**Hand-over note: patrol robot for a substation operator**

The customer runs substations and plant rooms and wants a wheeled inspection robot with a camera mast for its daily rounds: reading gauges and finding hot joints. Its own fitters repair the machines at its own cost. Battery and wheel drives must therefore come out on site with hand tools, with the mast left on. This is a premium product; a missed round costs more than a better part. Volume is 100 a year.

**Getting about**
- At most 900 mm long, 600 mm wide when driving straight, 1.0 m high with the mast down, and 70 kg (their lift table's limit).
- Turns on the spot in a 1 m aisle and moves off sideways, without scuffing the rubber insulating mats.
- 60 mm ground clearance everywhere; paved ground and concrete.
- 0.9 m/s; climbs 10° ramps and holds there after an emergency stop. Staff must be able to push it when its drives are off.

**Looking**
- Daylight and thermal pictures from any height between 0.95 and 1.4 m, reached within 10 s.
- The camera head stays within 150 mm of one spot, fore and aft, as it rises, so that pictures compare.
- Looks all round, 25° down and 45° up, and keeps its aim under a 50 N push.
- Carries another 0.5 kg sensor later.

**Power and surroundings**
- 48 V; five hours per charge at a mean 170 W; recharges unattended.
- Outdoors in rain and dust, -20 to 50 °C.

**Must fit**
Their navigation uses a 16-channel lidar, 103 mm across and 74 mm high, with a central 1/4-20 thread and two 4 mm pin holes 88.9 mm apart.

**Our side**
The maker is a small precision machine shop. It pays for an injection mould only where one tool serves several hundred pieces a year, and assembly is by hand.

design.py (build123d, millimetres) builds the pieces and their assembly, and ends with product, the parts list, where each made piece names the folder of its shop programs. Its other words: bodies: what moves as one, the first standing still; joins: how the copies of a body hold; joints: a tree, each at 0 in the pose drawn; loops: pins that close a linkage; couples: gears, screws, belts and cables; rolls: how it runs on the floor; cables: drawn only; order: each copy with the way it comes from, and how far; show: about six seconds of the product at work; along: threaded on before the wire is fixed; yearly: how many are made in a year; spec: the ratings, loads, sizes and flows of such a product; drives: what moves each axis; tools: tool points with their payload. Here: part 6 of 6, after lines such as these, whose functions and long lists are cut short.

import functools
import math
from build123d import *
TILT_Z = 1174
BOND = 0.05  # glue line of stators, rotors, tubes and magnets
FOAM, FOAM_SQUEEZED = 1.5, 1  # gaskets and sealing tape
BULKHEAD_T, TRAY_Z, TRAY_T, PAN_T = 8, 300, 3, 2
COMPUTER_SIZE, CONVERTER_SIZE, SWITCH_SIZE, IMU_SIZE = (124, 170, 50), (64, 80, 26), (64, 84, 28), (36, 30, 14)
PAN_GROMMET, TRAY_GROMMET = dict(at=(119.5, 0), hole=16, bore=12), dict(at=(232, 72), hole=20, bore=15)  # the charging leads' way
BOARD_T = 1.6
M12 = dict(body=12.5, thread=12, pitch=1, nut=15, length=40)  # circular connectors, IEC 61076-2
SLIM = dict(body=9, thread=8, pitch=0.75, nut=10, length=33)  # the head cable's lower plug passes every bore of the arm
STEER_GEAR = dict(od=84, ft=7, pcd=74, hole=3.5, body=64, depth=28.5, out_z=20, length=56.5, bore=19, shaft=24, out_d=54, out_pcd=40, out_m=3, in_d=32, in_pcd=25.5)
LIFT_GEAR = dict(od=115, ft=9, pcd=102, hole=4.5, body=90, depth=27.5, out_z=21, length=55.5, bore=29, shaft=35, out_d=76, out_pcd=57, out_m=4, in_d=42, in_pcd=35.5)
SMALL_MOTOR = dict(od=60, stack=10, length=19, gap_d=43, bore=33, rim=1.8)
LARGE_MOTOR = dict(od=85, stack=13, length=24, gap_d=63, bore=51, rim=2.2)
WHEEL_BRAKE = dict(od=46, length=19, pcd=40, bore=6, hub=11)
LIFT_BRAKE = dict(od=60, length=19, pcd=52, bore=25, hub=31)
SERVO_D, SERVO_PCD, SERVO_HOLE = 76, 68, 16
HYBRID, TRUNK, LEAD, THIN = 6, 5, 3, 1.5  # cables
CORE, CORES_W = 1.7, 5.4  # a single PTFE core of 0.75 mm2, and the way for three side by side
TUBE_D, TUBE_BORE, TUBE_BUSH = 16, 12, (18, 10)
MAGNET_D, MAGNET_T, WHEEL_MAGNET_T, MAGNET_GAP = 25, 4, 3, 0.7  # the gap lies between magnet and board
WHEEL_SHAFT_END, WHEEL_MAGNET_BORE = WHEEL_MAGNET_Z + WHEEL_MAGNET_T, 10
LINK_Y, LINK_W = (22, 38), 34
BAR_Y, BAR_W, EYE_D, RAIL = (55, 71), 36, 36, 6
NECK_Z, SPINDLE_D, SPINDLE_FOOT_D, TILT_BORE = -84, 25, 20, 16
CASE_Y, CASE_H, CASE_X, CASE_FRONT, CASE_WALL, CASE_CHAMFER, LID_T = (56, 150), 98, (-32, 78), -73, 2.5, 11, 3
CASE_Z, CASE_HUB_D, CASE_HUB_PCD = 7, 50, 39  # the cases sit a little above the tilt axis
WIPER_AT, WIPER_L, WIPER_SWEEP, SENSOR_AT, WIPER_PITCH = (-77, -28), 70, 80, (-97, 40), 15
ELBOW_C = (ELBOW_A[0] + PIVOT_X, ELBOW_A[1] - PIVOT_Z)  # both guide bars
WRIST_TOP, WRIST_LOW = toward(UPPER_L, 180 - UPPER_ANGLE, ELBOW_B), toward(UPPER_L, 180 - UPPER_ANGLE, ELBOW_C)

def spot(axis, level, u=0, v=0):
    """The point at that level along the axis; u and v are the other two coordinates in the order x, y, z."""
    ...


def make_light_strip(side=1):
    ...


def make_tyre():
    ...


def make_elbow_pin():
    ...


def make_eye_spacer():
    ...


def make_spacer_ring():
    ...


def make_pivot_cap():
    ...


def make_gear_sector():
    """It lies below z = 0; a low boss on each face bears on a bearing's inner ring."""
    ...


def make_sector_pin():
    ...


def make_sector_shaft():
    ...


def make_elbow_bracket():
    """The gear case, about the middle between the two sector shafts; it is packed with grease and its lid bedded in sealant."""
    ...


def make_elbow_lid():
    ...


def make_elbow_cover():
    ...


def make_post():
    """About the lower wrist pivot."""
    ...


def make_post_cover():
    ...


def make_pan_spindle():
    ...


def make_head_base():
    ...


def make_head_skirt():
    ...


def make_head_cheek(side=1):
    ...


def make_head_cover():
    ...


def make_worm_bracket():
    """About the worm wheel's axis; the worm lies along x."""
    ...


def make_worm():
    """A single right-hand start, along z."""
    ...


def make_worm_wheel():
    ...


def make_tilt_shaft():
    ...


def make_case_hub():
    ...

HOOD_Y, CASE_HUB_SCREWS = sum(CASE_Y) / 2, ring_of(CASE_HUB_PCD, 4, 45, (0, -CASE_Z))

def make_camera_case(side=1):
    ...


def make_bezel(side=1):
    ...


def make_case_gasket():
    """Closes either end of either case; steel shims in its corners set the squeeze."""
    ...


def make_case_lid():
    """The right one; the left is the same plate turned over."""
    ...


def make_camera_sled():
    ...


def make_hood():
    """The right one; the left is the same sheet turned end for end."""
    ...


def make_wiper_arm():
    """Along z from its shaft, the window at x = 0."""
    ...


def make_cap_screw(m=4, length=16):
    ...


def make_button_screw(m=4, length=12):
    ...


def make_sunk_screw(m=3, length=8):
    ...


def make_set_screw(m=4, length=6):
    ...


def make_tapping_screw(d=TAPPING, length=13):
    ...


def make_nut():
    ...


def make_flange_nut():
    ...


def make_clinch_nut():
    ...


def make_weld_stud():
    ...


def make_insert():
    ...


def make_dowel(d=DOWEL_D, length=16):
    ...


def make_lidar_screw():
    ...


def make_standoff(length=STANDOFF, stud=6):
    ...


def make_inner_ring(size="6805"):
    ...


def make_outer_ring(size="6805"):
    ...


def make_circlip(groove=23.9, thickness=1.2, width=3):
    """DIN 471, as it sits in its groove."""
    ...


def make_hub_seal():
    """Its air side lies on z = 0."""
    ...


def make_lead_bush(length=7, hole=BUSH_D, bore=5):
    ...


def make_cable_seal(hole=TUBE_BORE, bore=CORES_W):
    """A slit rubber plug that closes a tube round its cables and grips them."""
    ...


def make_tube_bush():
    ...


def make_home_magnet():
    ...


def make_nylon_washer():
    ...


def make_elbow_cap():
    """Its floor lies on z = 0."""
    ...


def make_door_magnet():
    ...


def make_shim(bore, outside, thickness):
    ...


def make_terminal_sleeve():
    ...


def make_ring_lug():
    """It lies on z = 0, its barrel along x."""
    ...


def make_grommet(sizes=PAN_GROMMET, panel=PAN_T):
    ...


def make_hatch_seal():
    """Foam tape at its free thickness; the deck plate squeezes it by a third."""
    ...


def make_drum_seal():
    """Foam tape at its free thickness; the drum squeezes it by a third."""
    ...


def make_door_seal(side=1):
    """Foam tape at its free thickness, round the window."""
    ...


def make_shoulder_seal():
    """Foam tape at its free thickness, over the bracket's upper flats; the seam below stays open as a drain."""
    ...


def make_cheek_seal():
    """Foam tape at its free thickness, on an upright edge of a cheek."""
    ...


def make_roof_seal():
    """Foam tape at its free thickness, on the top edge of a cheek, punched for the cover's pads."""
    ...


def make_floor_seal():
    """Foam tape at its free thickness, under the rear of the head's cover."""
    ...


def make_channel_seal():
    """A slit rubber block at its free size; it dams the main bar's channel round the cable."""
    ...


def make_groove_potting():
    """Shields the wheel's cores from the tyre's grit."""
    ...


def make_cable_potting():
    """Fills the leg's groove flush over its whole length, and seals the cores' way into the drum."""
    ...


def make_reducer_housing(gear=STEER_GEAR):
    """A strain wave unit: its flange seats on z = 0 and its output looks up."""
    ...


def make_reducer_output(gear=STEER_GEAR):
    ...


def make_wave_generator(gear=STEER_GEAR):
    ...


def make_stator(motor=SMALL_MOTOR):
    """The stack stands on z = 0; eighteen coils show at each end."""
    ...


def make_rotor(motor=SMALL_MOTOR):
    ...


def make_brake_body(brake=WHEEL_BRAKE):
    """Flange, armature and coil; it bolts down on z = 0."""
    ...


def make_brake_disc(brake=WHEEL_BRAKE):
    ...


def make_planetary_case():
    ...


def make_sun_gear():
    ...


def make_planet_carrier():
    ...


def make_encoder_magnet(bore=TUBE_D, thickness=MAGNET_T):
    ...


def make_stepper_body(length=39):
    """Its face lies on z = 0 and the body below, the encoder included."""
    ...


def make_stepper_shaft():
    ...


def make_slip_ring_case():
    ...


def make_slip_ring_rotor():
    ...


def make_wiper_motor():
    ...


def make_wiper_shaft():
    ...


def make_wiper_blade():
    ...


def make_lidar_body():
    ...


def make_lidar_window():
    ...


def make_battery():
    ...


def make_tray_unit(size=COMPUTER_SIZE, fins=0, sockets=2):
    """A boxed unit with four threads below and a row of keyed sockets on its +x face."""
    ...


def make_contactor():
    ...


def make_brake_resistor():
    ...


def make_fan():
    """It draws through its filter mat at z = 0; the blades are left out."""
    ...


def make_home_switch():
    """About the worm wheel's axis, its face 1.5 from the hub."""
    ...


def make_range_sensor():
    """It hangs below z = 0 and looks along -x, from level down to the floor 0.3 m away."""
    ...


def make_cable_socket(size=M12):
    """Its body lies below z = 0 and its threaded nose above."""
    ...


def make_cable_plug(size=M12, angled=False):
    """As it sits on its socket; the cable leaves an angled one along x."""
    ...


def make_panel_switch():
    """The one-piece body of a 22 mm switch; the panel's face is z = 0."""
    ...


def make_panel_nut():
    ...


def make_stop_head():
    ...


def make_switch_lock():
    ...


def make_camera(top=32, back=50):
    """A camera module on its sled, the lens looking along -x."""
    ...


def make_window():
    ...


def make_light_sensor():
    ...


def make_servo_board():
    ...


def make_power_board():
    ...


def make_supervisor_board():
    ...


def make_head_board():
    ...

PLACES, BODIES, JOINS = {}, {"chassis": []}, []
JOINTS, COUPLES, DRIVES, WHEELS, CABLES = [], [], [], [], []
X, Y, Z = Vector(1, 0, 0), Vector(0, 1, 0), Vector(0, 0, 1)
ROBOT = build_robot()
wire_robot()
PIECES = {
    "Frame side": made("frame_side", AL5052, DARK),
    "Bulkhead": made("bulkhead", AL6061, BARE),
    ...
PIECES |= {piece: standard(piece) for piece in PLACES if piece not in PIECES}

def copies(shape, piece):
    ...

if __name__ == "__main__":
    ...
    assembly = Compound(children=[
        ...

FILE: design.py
        *copies(make_elbow_pin(), "Elbow pin"),  # Elbow pin
        *copies(make_eye_spacer(), "Eye spacer"),  # Eye spacer
        *copies(make_pivot_cap(), "Pivot cap"),  # Pivot cap
        *copies(make_gear_sector(), "Gear sector"),  # Gear sector
        *copies(make_sector_pin(), "Sector pin"),  # Sector pin
        *copies(make_sector_shaft(), "Sector shaft"),  # Sector shaft
        *copies(make_elbow_bracket(), "Elbow bracket"),  # Elbow bracket
        *copies(make_elbow_lid(), "Elbow lid"),  # Elbow lid
        *copies(make_elbow_cover(), "Elbow cover"),  # Elbow cover
        *copies(make_post(), "Post"),  # Post
        *copies(make_post_cover(), "Post cover"),  # Post cover
        *copies(make_pan_spindle(), "Pan spindle"),  # Pan spindle
        *copies(make_head_base(), "Head base"),  # Head base
        *copies(make_head_skirt(), "Head skirt"),  # Head skirt
        *copies(make_head_cheek(-1), "Left cheek"),  # Left cheek
        *copies(make_head_cheek(1), "Right cheek"),  # Right cheek
        *copies(make_head_cover(), "Head cover"),  # Head cover
        *copies(make_worm_bracket(), "Worm bracket"),  # Worm bracket
        *copies(make_worm(), "Worm"),  # Worm
        *copies(make_worm_wheel(), "Worm wheel"),  # Worm wheel
        *copies(make_tilt_shaft(), "Tilt shaft"),  # Tilt shaft
        *copies(make_case_hub(), "Case hub"),  # Case hub
        *copies(make_camera_case(-1), "Left camera case"),  # Left camera case
        *copies(make_camera_case(1), "Right camera case"),  # Right camera case
        *copies(make_bezel(-1), "Left bezel"),  # Left bezel
        *copies(make_bezel(1), "Right bezel"),  # Right bezel
        *copies(make_case_gasket(), "Case gasket"),  # Case gasket
        *copies(make_case_lid(), "Case lid"),  # Case lid
        *copies(make_camera_sled(), "Camera sled"),  # Camera sled
        *copies(make_hood(), "Hood"),  # Hood
        *copies(make_wiper_arm(), "Wiper arm"),  # Wiper arm
        *copies(make_spacer_ring(), "Spacer ring"),  # Spacer ring
        *copies(make_servo_board(), "Servo board"),  # Servo board
        *copies(make_power_board(), "Power board"),  # Power board
        *copies(make_supervisor_board(), "Supervisor board"),  # Supervisor board
        *copies(make_head_board(), "Head board"),  # Head board
        *copies(make_tyre(), "Tyre"),  # Tyre
        *copies(make_light_strip(-1), "Left light strip"),  # Left light strip
        *copies(make_light_strip(1), "Right light strip"),  # Right light strip
        *copies(make_reducer_housing(STEER_GEAR), "Steering reducer housing"),  # Steering reducer housing
        *copies(make_reducer_output(STEER_GEAR), "Steering reducer output"),  # Steering reducer output
        *copies(make_wave_generator(STEER_GEAR), "Steering wave generator"),  # Steering wave generator
        *copies(make_reducer_housing(LIFT_GEAR), "Lift reducer housing"),  # Lift reducer housing
        *copies(make_reducer_output(LIFT_GEAR), "Lift reducer output"),  # Lift reducer output
        *copies(make_wave_generator(LIFT_GEAR), "Lift wave generator"),  # Lift wave generator
        *copies(make_stator(SMALL_MOTOR), "Steering stator"),  # Steering stator
        *copies(make_rotor(SMALL_MOTOR), "Steering rotor"),  # Steering rotor
        *copies(make_stator(SMALL_MOTOR), "Wheel stator"),  # Wheel stator
        *copies(make_rotor(SMALL_MOTOR), "Wheel rotor"),  # Wheel rotor
        *copies(make_stator(LARGE_MOTOR), "Lift stator"),  # Lift stator
        *copies(make_rotor(LARGE_MOTOR), "Lift rotor"),  # Lift rotor
        *copies(make_brake_body(WHEEL_BRAKE), "Wheel brake body"),  # Wheel brake body
        *copies(make_brake_disc(WHEEL_BRAKE), "Wheel brake disc"),  # Wheel brake disc
        *copies(make_brake_body(LIFT_BRAKE), "Lift brake body"),  # Lift brake body
        *copies(make_brake_disc(LIFT_BRAKE), "Lift brake disc"),  # Lift brake disc
        *copies(make_planetary_case(), "Planetary reducer case"),  # Planetary reducer case
        *copies(make_sun_gear(), "Planetary reducer sun"),  # Planetary reducer sun
        *copies(make_planet_carrier(), "Planetary reducer carrier"),  # Planetary reducer carrier
        *copies(make_encoder_magnet(TUBE_D + BOND), "Encoder ring magnet"),  # Encoder ring magnet
        *copies(make_encoder_magnet(WHEEL_MAGNET_BORE, WHEEL_MAGNET_T), "Wheel encoder magnet"),  # Wheel encoder magnet
        *copies(make_lead_bush(7), "Lead bush"),  # Lead bush
        *copies(make_lead_bush(9), "Long lead bush"),  # Long lead bush
        *copies(make_cable_seal(TUBE_BORE, HYBRID), "Head cable bush"),  # Head cable bush
        *copies(make_hub_seal(), "Hub seal"),  # Hub seal
        *copies(make_stepper_body(25), "Pan stepper"),  # Pan stepper
        *copies(make_stepper_shaft(), "Pan stepper shaft"),  # Pan stepper shaft
        *copies(make_stepper_body(39), "Tilt stepper"),  # Tilt stepper
        *copies(make_stepper_shaft(), "Tilt stepper shaft"),  # Tilt stepper shaft
        *copies(make_slip_ring_case(), "Slip ring case"),  # Slip ring case
        *copies(make_slip_ring_rotor(), "Slip ring rotor"),  # Slip ring rotor
        *copies(make_wiper_motor(), "Wiper gearmotor"),  # Wiper gearmotor
        *copies(make_wiper_shaft(), "Wiper gearmotor shaft"),  # Wiper gearmotor shaft
        *copies(make_wiper_blade(), "Wiper blade"),  # Wiper blade
        *copies(make_lidar_body(), "Lidar"),  # Lidar
        *copies(make_lidar_window(), "Lidar window"),  # Lidar window
        *copies(make_battery(), "Battery"),  # Battery
        *copies(make_tray_unit(COMPUTER_SIZE, 16, 6), "Computer"),  # Computer
        *copies(make_tray_unit(CONVERTER_SIZE, 8, 5), "DC converter"),  # DC converter
        *copies(make_tray_unit(SWITCH_SIZE, 0, 5), "Switch and radio"),  # Switch and radio
        *copies(make_tray_unit(IMU_SIZE, 0, 1), "Inertial unit"),  # Inertial unit
        *copies(make_panel_switch(), "Emergency stop body"),  # Emergency stop body
        *copies(make_stop_head(), "Emergency stop head"),  # Emergency stop head
        *copies(make_panel_nut(), "Emergency stop nut"),  # Emergency stop nut
        *copies(make_panel_switch(), "Key switch body"),  # Key switch body
        *copies(make_switch_lock(), "Key switch lock"),  # Key switch lock
        *copies(make_panel_nut(), "Key switch nut"),  # Key switch nut
        *copies(make_camera(32, 50), "Zoom camera"),  # Zoom camera
        *copies(make_camera(26, 38), "Thermal camera"),  # Thermal camera
        *copies(make_window(), "Glass window"),  # Glass window
        *copies(make_window(), "Germanium window"),  # Germanium window
        *copies(make_light_sensor(), "Light sensor"),  # Light sensor
        *copies(make_circlip(23.9, 1.2, 3), "Circlip 25"),  # Circlip 25
        *copies(make_circlip(19, 1.2, 2.6), "Circlip 20"),  # Circlip 20
        *copies(make_circlip(9.6, 1, 1.8), "Circlip 10"),  # Circlip 10
        *copies(make_elbow_cap(), "Elbow cap"),  # Elbow cap
        *copies(make_weld_stud(), "Weld stud M4"),  # Weld stud M4
        *copies(make_flange_nut(), "Flange nut M4"),  # Flange nut M4
        *copies(make_nut(), "Nut M4"),  # Nut M4
        *copies(make_terminal_sleeve(), "Terminal sleeve"),  # Terminal sleeve
        *copies(make_ring_lug(), "Ring lug"),  # Ring lug
        *copies(make_clinch_nut(), "Clinch nut M4"),  # Clinch nut M4
        *copies(make_insert(), "Insert M3"),  # Insert M3
        *copies(make_dowel(), "Dowel 5x16"),  # Dowel 5x16
        *copies(make_dowel(4, 10), "Dowel 4x10"),  # Dowel 4x10
        *copies(make_dowel(4, 12), "Dowel 4x12"),  # Dowel 4x12
        *copies(make_lidar_screw(), "Lidar screw"),  # Lidar screw
        *copies(make_shim(3, 6, FOAM_SQUEEZED), "Gasket shim"),  # Gasket shim
        *copies(make_door_magnet(), "Door magnet"),  # Door magnet
        *copies(make_contactor(), "Contactor"),  # Contactor
        *copies(make_grommet(PAN_GROMMET, PAN_T), "Pan grommet"),  # Pan grommet
        *copies(make_grommet(TRAY_GROMMET, TRAY_T), "Tray grommet"),  # Tray grommet
        *copies(make_hatch_seal(), "Hatch seal"),  # Hatch seal
        *copies(make_drum_seal(), "Drum seal"),  # Drum seal
        *copies(make_cable_potting(), "Cable potting"),  # Cable potting
        *copies(make_groove_potting(), "Groove potting"),  # Groove potting
        *copies(make_door_seal(-1), "Left door seal"),  # Left door seal
        *copies(make_door_seal(1), "Right door seal"),  # Right door seal
        *copies(make_shoulder_seal(), "Shoulder seal"),  # Shoulder seal
        *copies(make_cheek_seal(), "Cheek seal"),  # Cheek seal
        *copies(make_roof_seal(), "Roof seal"),  # Roof seal
        *copies(make_floor_seal(), "Floor seal"),  # Floor seal
        *copies(make_channel_seal(), "Channel seal"),  # Channel seal
        *copies(make_cable_seal(TUBE_BORE, CORES_W), "Steering tube seal"),  # Steering tube seal
        *copies(make_cable_seal(TILT_BORE, 8), "Tilt shaft seal"),  # Tilt shaft seal
        *copies(make_lead_bush(BOARD_T, SERVO_HOLE, CORES_W), "Board bush"),  # Board bush
        *copies(make_tube_bush(), "Tube bush"),  # Tube bush
        *copies(make_nylon_washer(), "Nylon washer M3"),  # Nylon washer M3
        *copies(make_home_magnet(), "Home magnet"),  # Home magnet
        *copies(make_home_switch(), "Home switch"),  # Home switch
        *copies(make_brake_resistor(), "Brake resistor"),  # Brake resistor
        *copies(make_fan(), "Fan"),  # Fan
        *copies(make_range_sensor(), "Range sensor"),  # Range sensor
        *copies(make_cable_socket(), "Head socket"),  # Head socket
        *copies(make_cable_socket(SLIM), "Slim head socket"),  # Slim head socket
        *copies(make_cable_plug(SLIM), "Head plug"),  # Head plug
        *copies(make_cable_plug(M12, True), "Angled head plug"),  # Angled head plug
        *copies(make_cable_socket(), "Lift socket"),  # Lift socket
        *copies(make_cable_plug(), "Lift plug"),  # Lift plug
        *copies(make_cable_socket(), "Push socket"),  # Push socket
        *copies(make_cable_plug(M12 | {"length": 16}), "Push socket cap"),  # Push socket cap
        *copies(make_inner_ring("688"), "Bearing 688 inner ring"),  # Bearing 688 inner ring
        *copies(make_outer_ring("688"), "Bearing 688 outer ring"),  # Bearing 688 outer ring
        *copies(make_inner_ring("6800"), "Bearing 6800 inner ring"),  # Bearing 6800 inner ring
        *copies(make_outer_ring("6800"), "Bearing 6800 outer ring"),  # Bearing 6800 outer ring
        *copies(make_inner_ring("6803"), "Bearing 6803 inner ring"),  # Bearing 6803 inner ring
        *copies(make_outer_ring("6803"), "Bearing 6803 outer ring"),  # Bearing 6803 outer ring
        *copies(make_inner_ring("6804"), "Bearing 6804 inner ring"),  # Bearing 6804 inner ring
        *copies(make_outer_ring("6804"), "Bearing 6804 outer ring"),  # Bearing 6804 outer ring
        *copies(make_inner_ring("6805"), "Bearing 6805 inner ring"),  # Bearing 6805 inner ring
        *copies(make_outer_ring("6805"), "Bearing 6805 outer ring"),  # Bearing 6805 outer ring
        *copies(make_button_screw(3, 6), "Button screw M3x6 with thread lock"),  # Button screw M3x6 with thread lock
        *copies(make_button_screw(3, 8), "Button screw M3x8 with thread lock"),  # Button screw M3x8 with thread lock
        *copies(make_button_screw(3, 10), "Button screw M3x10 with thread lock"),  # Button screw M3x10 with thread lock
        *copies(make_button_screw(4, 8), "Button screw M4x8 with thread lock"),  # Button screw M4x8 with thread lock
        *copies(make_button_screw(4, 12), "Button screw M4x12 with thread lock"),  # Button screw M4x12 with thread lock
        *copies(make_button_screw(4, 16), "Button screw M4x16 with thread lock"),  # Button screw M4x16 with thread lock
        *copies(make_button_screw(4, 30), "Button screw M4x30 with thread lock"),  # Button screw M4x30 with thread lock
        *copies(make_button_screw(6, 10), "Button screw M6x10 with thread lock"),  # Button screw M6x10 with thread lock
        *copies(make_button_screw(6, 16), "Button screw M6x16 with thread lock"),  # Button screw M6x16 with thread lock
        *copies(make_cap_screw(3, 5), "Cap screw M3x5 with thread lock"),  # Cap screw M3x5 with thread lock
        *copies(make_cap_screw(3, 8), "Cap screw M3x8 with thread lock"),  # Cap screw M3x8 with thread lock
        *copies(make_cap_screw(3, 12), "Cap screw M3x12 with thread lock"),  # Cap screw M3x12 with thread lock
        *copies(make_cap_screw(3, 16), "Cap screw M3x16 with thread lock"),  # Cap screw M3x16 with thread lock
        *copies(make_cap_screw(3, 20), "Cap screw M3x20 with thread lock"),  # Cap screw M3x20 with thread lock
        *copies(make_cap_screw(3, 25), "Cap screw M3x25 with thread lock"),  # Cap screw M3x25 with thread lock
        *copies(make_cap_screw(3, 45), "Cap screw M3x45 with thread lock"),  # Cap screw M3x45 with thread lock
        *copies(make_cap_screw(4, 10), "Cap screw M4x10 with thread lock"),  # Cap screw M4x10 with thread lock
        *copies(make_cap_screw(4, 12), "Cap screw M4x12 with thread lock"),  # Cap screw M4x12 with thread lock
        *copies(make_cap_screw(4, 16), "Cap screw M4x16 with thread lock"),  # Cap screw M4x16 with thread lock
        *copies(make_cap_screw(4, 20), "Cap screw M4x20 with thread lock"),  # Cap screw M4x20 with thread lock
        *copies(make_cap_screw(5, 25), "Cap screw M5x25 with thread lock"),  # Cap screw M5x25 with thread lock
        *copies(make_cap_screw(6, 16), "Cap screw M6x16 with thread lock"),  # Cap screw M6x16 with thread lock
        *copies(make_cap_screw(6, 25), "Cap screw M6x25 with thread lock"),  # Cap screw M6x25 with thread lock
        *copies(make_cap_screw(6, 30), "Cap screw M6x30 with thread lock"),  # Cap screw M6x30 with thread lock
        *copies(make_cap_screw(8, 30), "Cap screw M8x30 with thread lock"),  # Cap screw M8x30 with thread lock
        *copies(make_set_screw(2.5, 3), "Set screw M2.5x3 with thread lock"),  # Set screw M2.5x3 with thread lock
        *copies(make_set_screw(3, 6), "Set screw M3x6 with thread lock"),  # Set screw M3x6 with thread lock
        *copies(make_set_screw(4, 6), "Set screw M4x6 with thread lock"),  # Set screw M4x6 with thread lock
        *copies(make_set_screw(4, 8), "Set screw M4x8 with thread lock"),  # Set screw M4x8 with thread lock
        *copies(make_standoff(5, 6), "Standoff M3x5+6"),  # Standoff M3x5+6
        *copies(make_standoff(6, 6), "Standoff M3x6+6"),  # Standoff M3x6+6
        *copies(make_standoff(25, 8), "Standoff M3x25+8"),  # Standoff M3x25+8
        *copies(make_standoff(30, 6), "Standoff M3x30+6"),  # Standoff M3x30+6
        *copies(make_sunk_screw(2.5, 8), "Sunk screw M2.5x8 with thread lock"),  # Sunk screw M2.5x8 with thread lock
        *copies(make_sunk_screw(3, 8), "Sunk screw M3x8 with thread lock"),  # Sunk screw M3x8 with thread lock
        *copies(make_sunk_screw(3, 10), "Sunk screw M3x10 with thread lock"),  # Sunk screw M3x10 with thread lock
        *copies(make_sunk_screw(3, 12), "Sunk screw M3x12 with thread lock"),  # Sunk screw M3x12 with thread lock
        *copies(make_sunk_screw(4, 12), "Sunk screw M4x12 with thread lock"),  # Sunk screw M4x12 with thread lock
        *copies(make_sunk_screw(4, 16), "Sunk screw M4x16 with thread lock"),  # Sunk screw M4x16 with thread lock
        *copies(make_tapping_screw(2.9, 13), "Tapping screw 2.9x13"),  # Tapping screw 2.9x13
        *copies(make_tapping_screw(2.9, 16), "Tapping screw 2.9x16"),  # Tapping screw 2.9x16
        *copies(make_tapping_screw(3.5, 13), "Tapping screw 3.5x13"),  # Tapping screw 3.5x13
    ])

product = {
    "name": "Wheeled inspection robot with a lifting camera mast",
    "yearly": 100,
    "pieces": PIECES,
    "bodies": BODIES,
    "joins": JOINS,
    "joints": JOINTS,
    "loops": [{"between": ["lower link", "elbow"], "at": ROBOT.at(*spot("y", sum(LINK_Y) / 2, *ELBOW_C)), "axis": ROBOT.way(Y)},
              {"between": ["low bar", "post"], "at": ROBOT.at(*spot("y", sum(BAR_Y) / 2, *WRIST_LOW)), "axis": ROBOT.way(Y)}],
    "couples": COUPLES,
    "drives": DRIVES,  # the worms lock themselves, so pan and tilt have no brake
    "tools": [{"on": "Left camera case-1", "at": ROBOT.at(WRIST_TOP[0], -HOOD_Y, TILT_Z + CASE_Z + CASE_H / 2), "payload_kg": 0.5}],
    "rolls": {"along": ROBOT.way(-X), "wheels": WHEELS},
    "cables": CABLES,
    "order": ROBOT.steps,
    "show": [{"move": {"roll": 450, "lift": -22}, "seconds": 1.5},
             {"move": {"lift": 44, "pan": 70, "tilt": 30}, "seconds": 2},
             {"move": {"pan": -115, "tilt": -20, "wiper": WIPER_SWEEP, **{f"{end} {hand} steering": turn * way * 50 for end, turn in (("front", 1), ("rear", -1)) for hand, way in (("left", -1), ("right", 1))}}, "seconds": 2},
             {"move": {"lift": 0, "pan": 0, "tilt": 0, "wiper": 0, **{f"{end} {hand} steering": 0 for end in ("front", "rear") for hand in ("left", "right")}}, "seconds": 1.5}],
    "spec": {"grams": 55000, "volts": 48, "watts": 170, "run_hours": 5, "use": "vehicle, outdoor", "celsius": [-20, 50]},
}
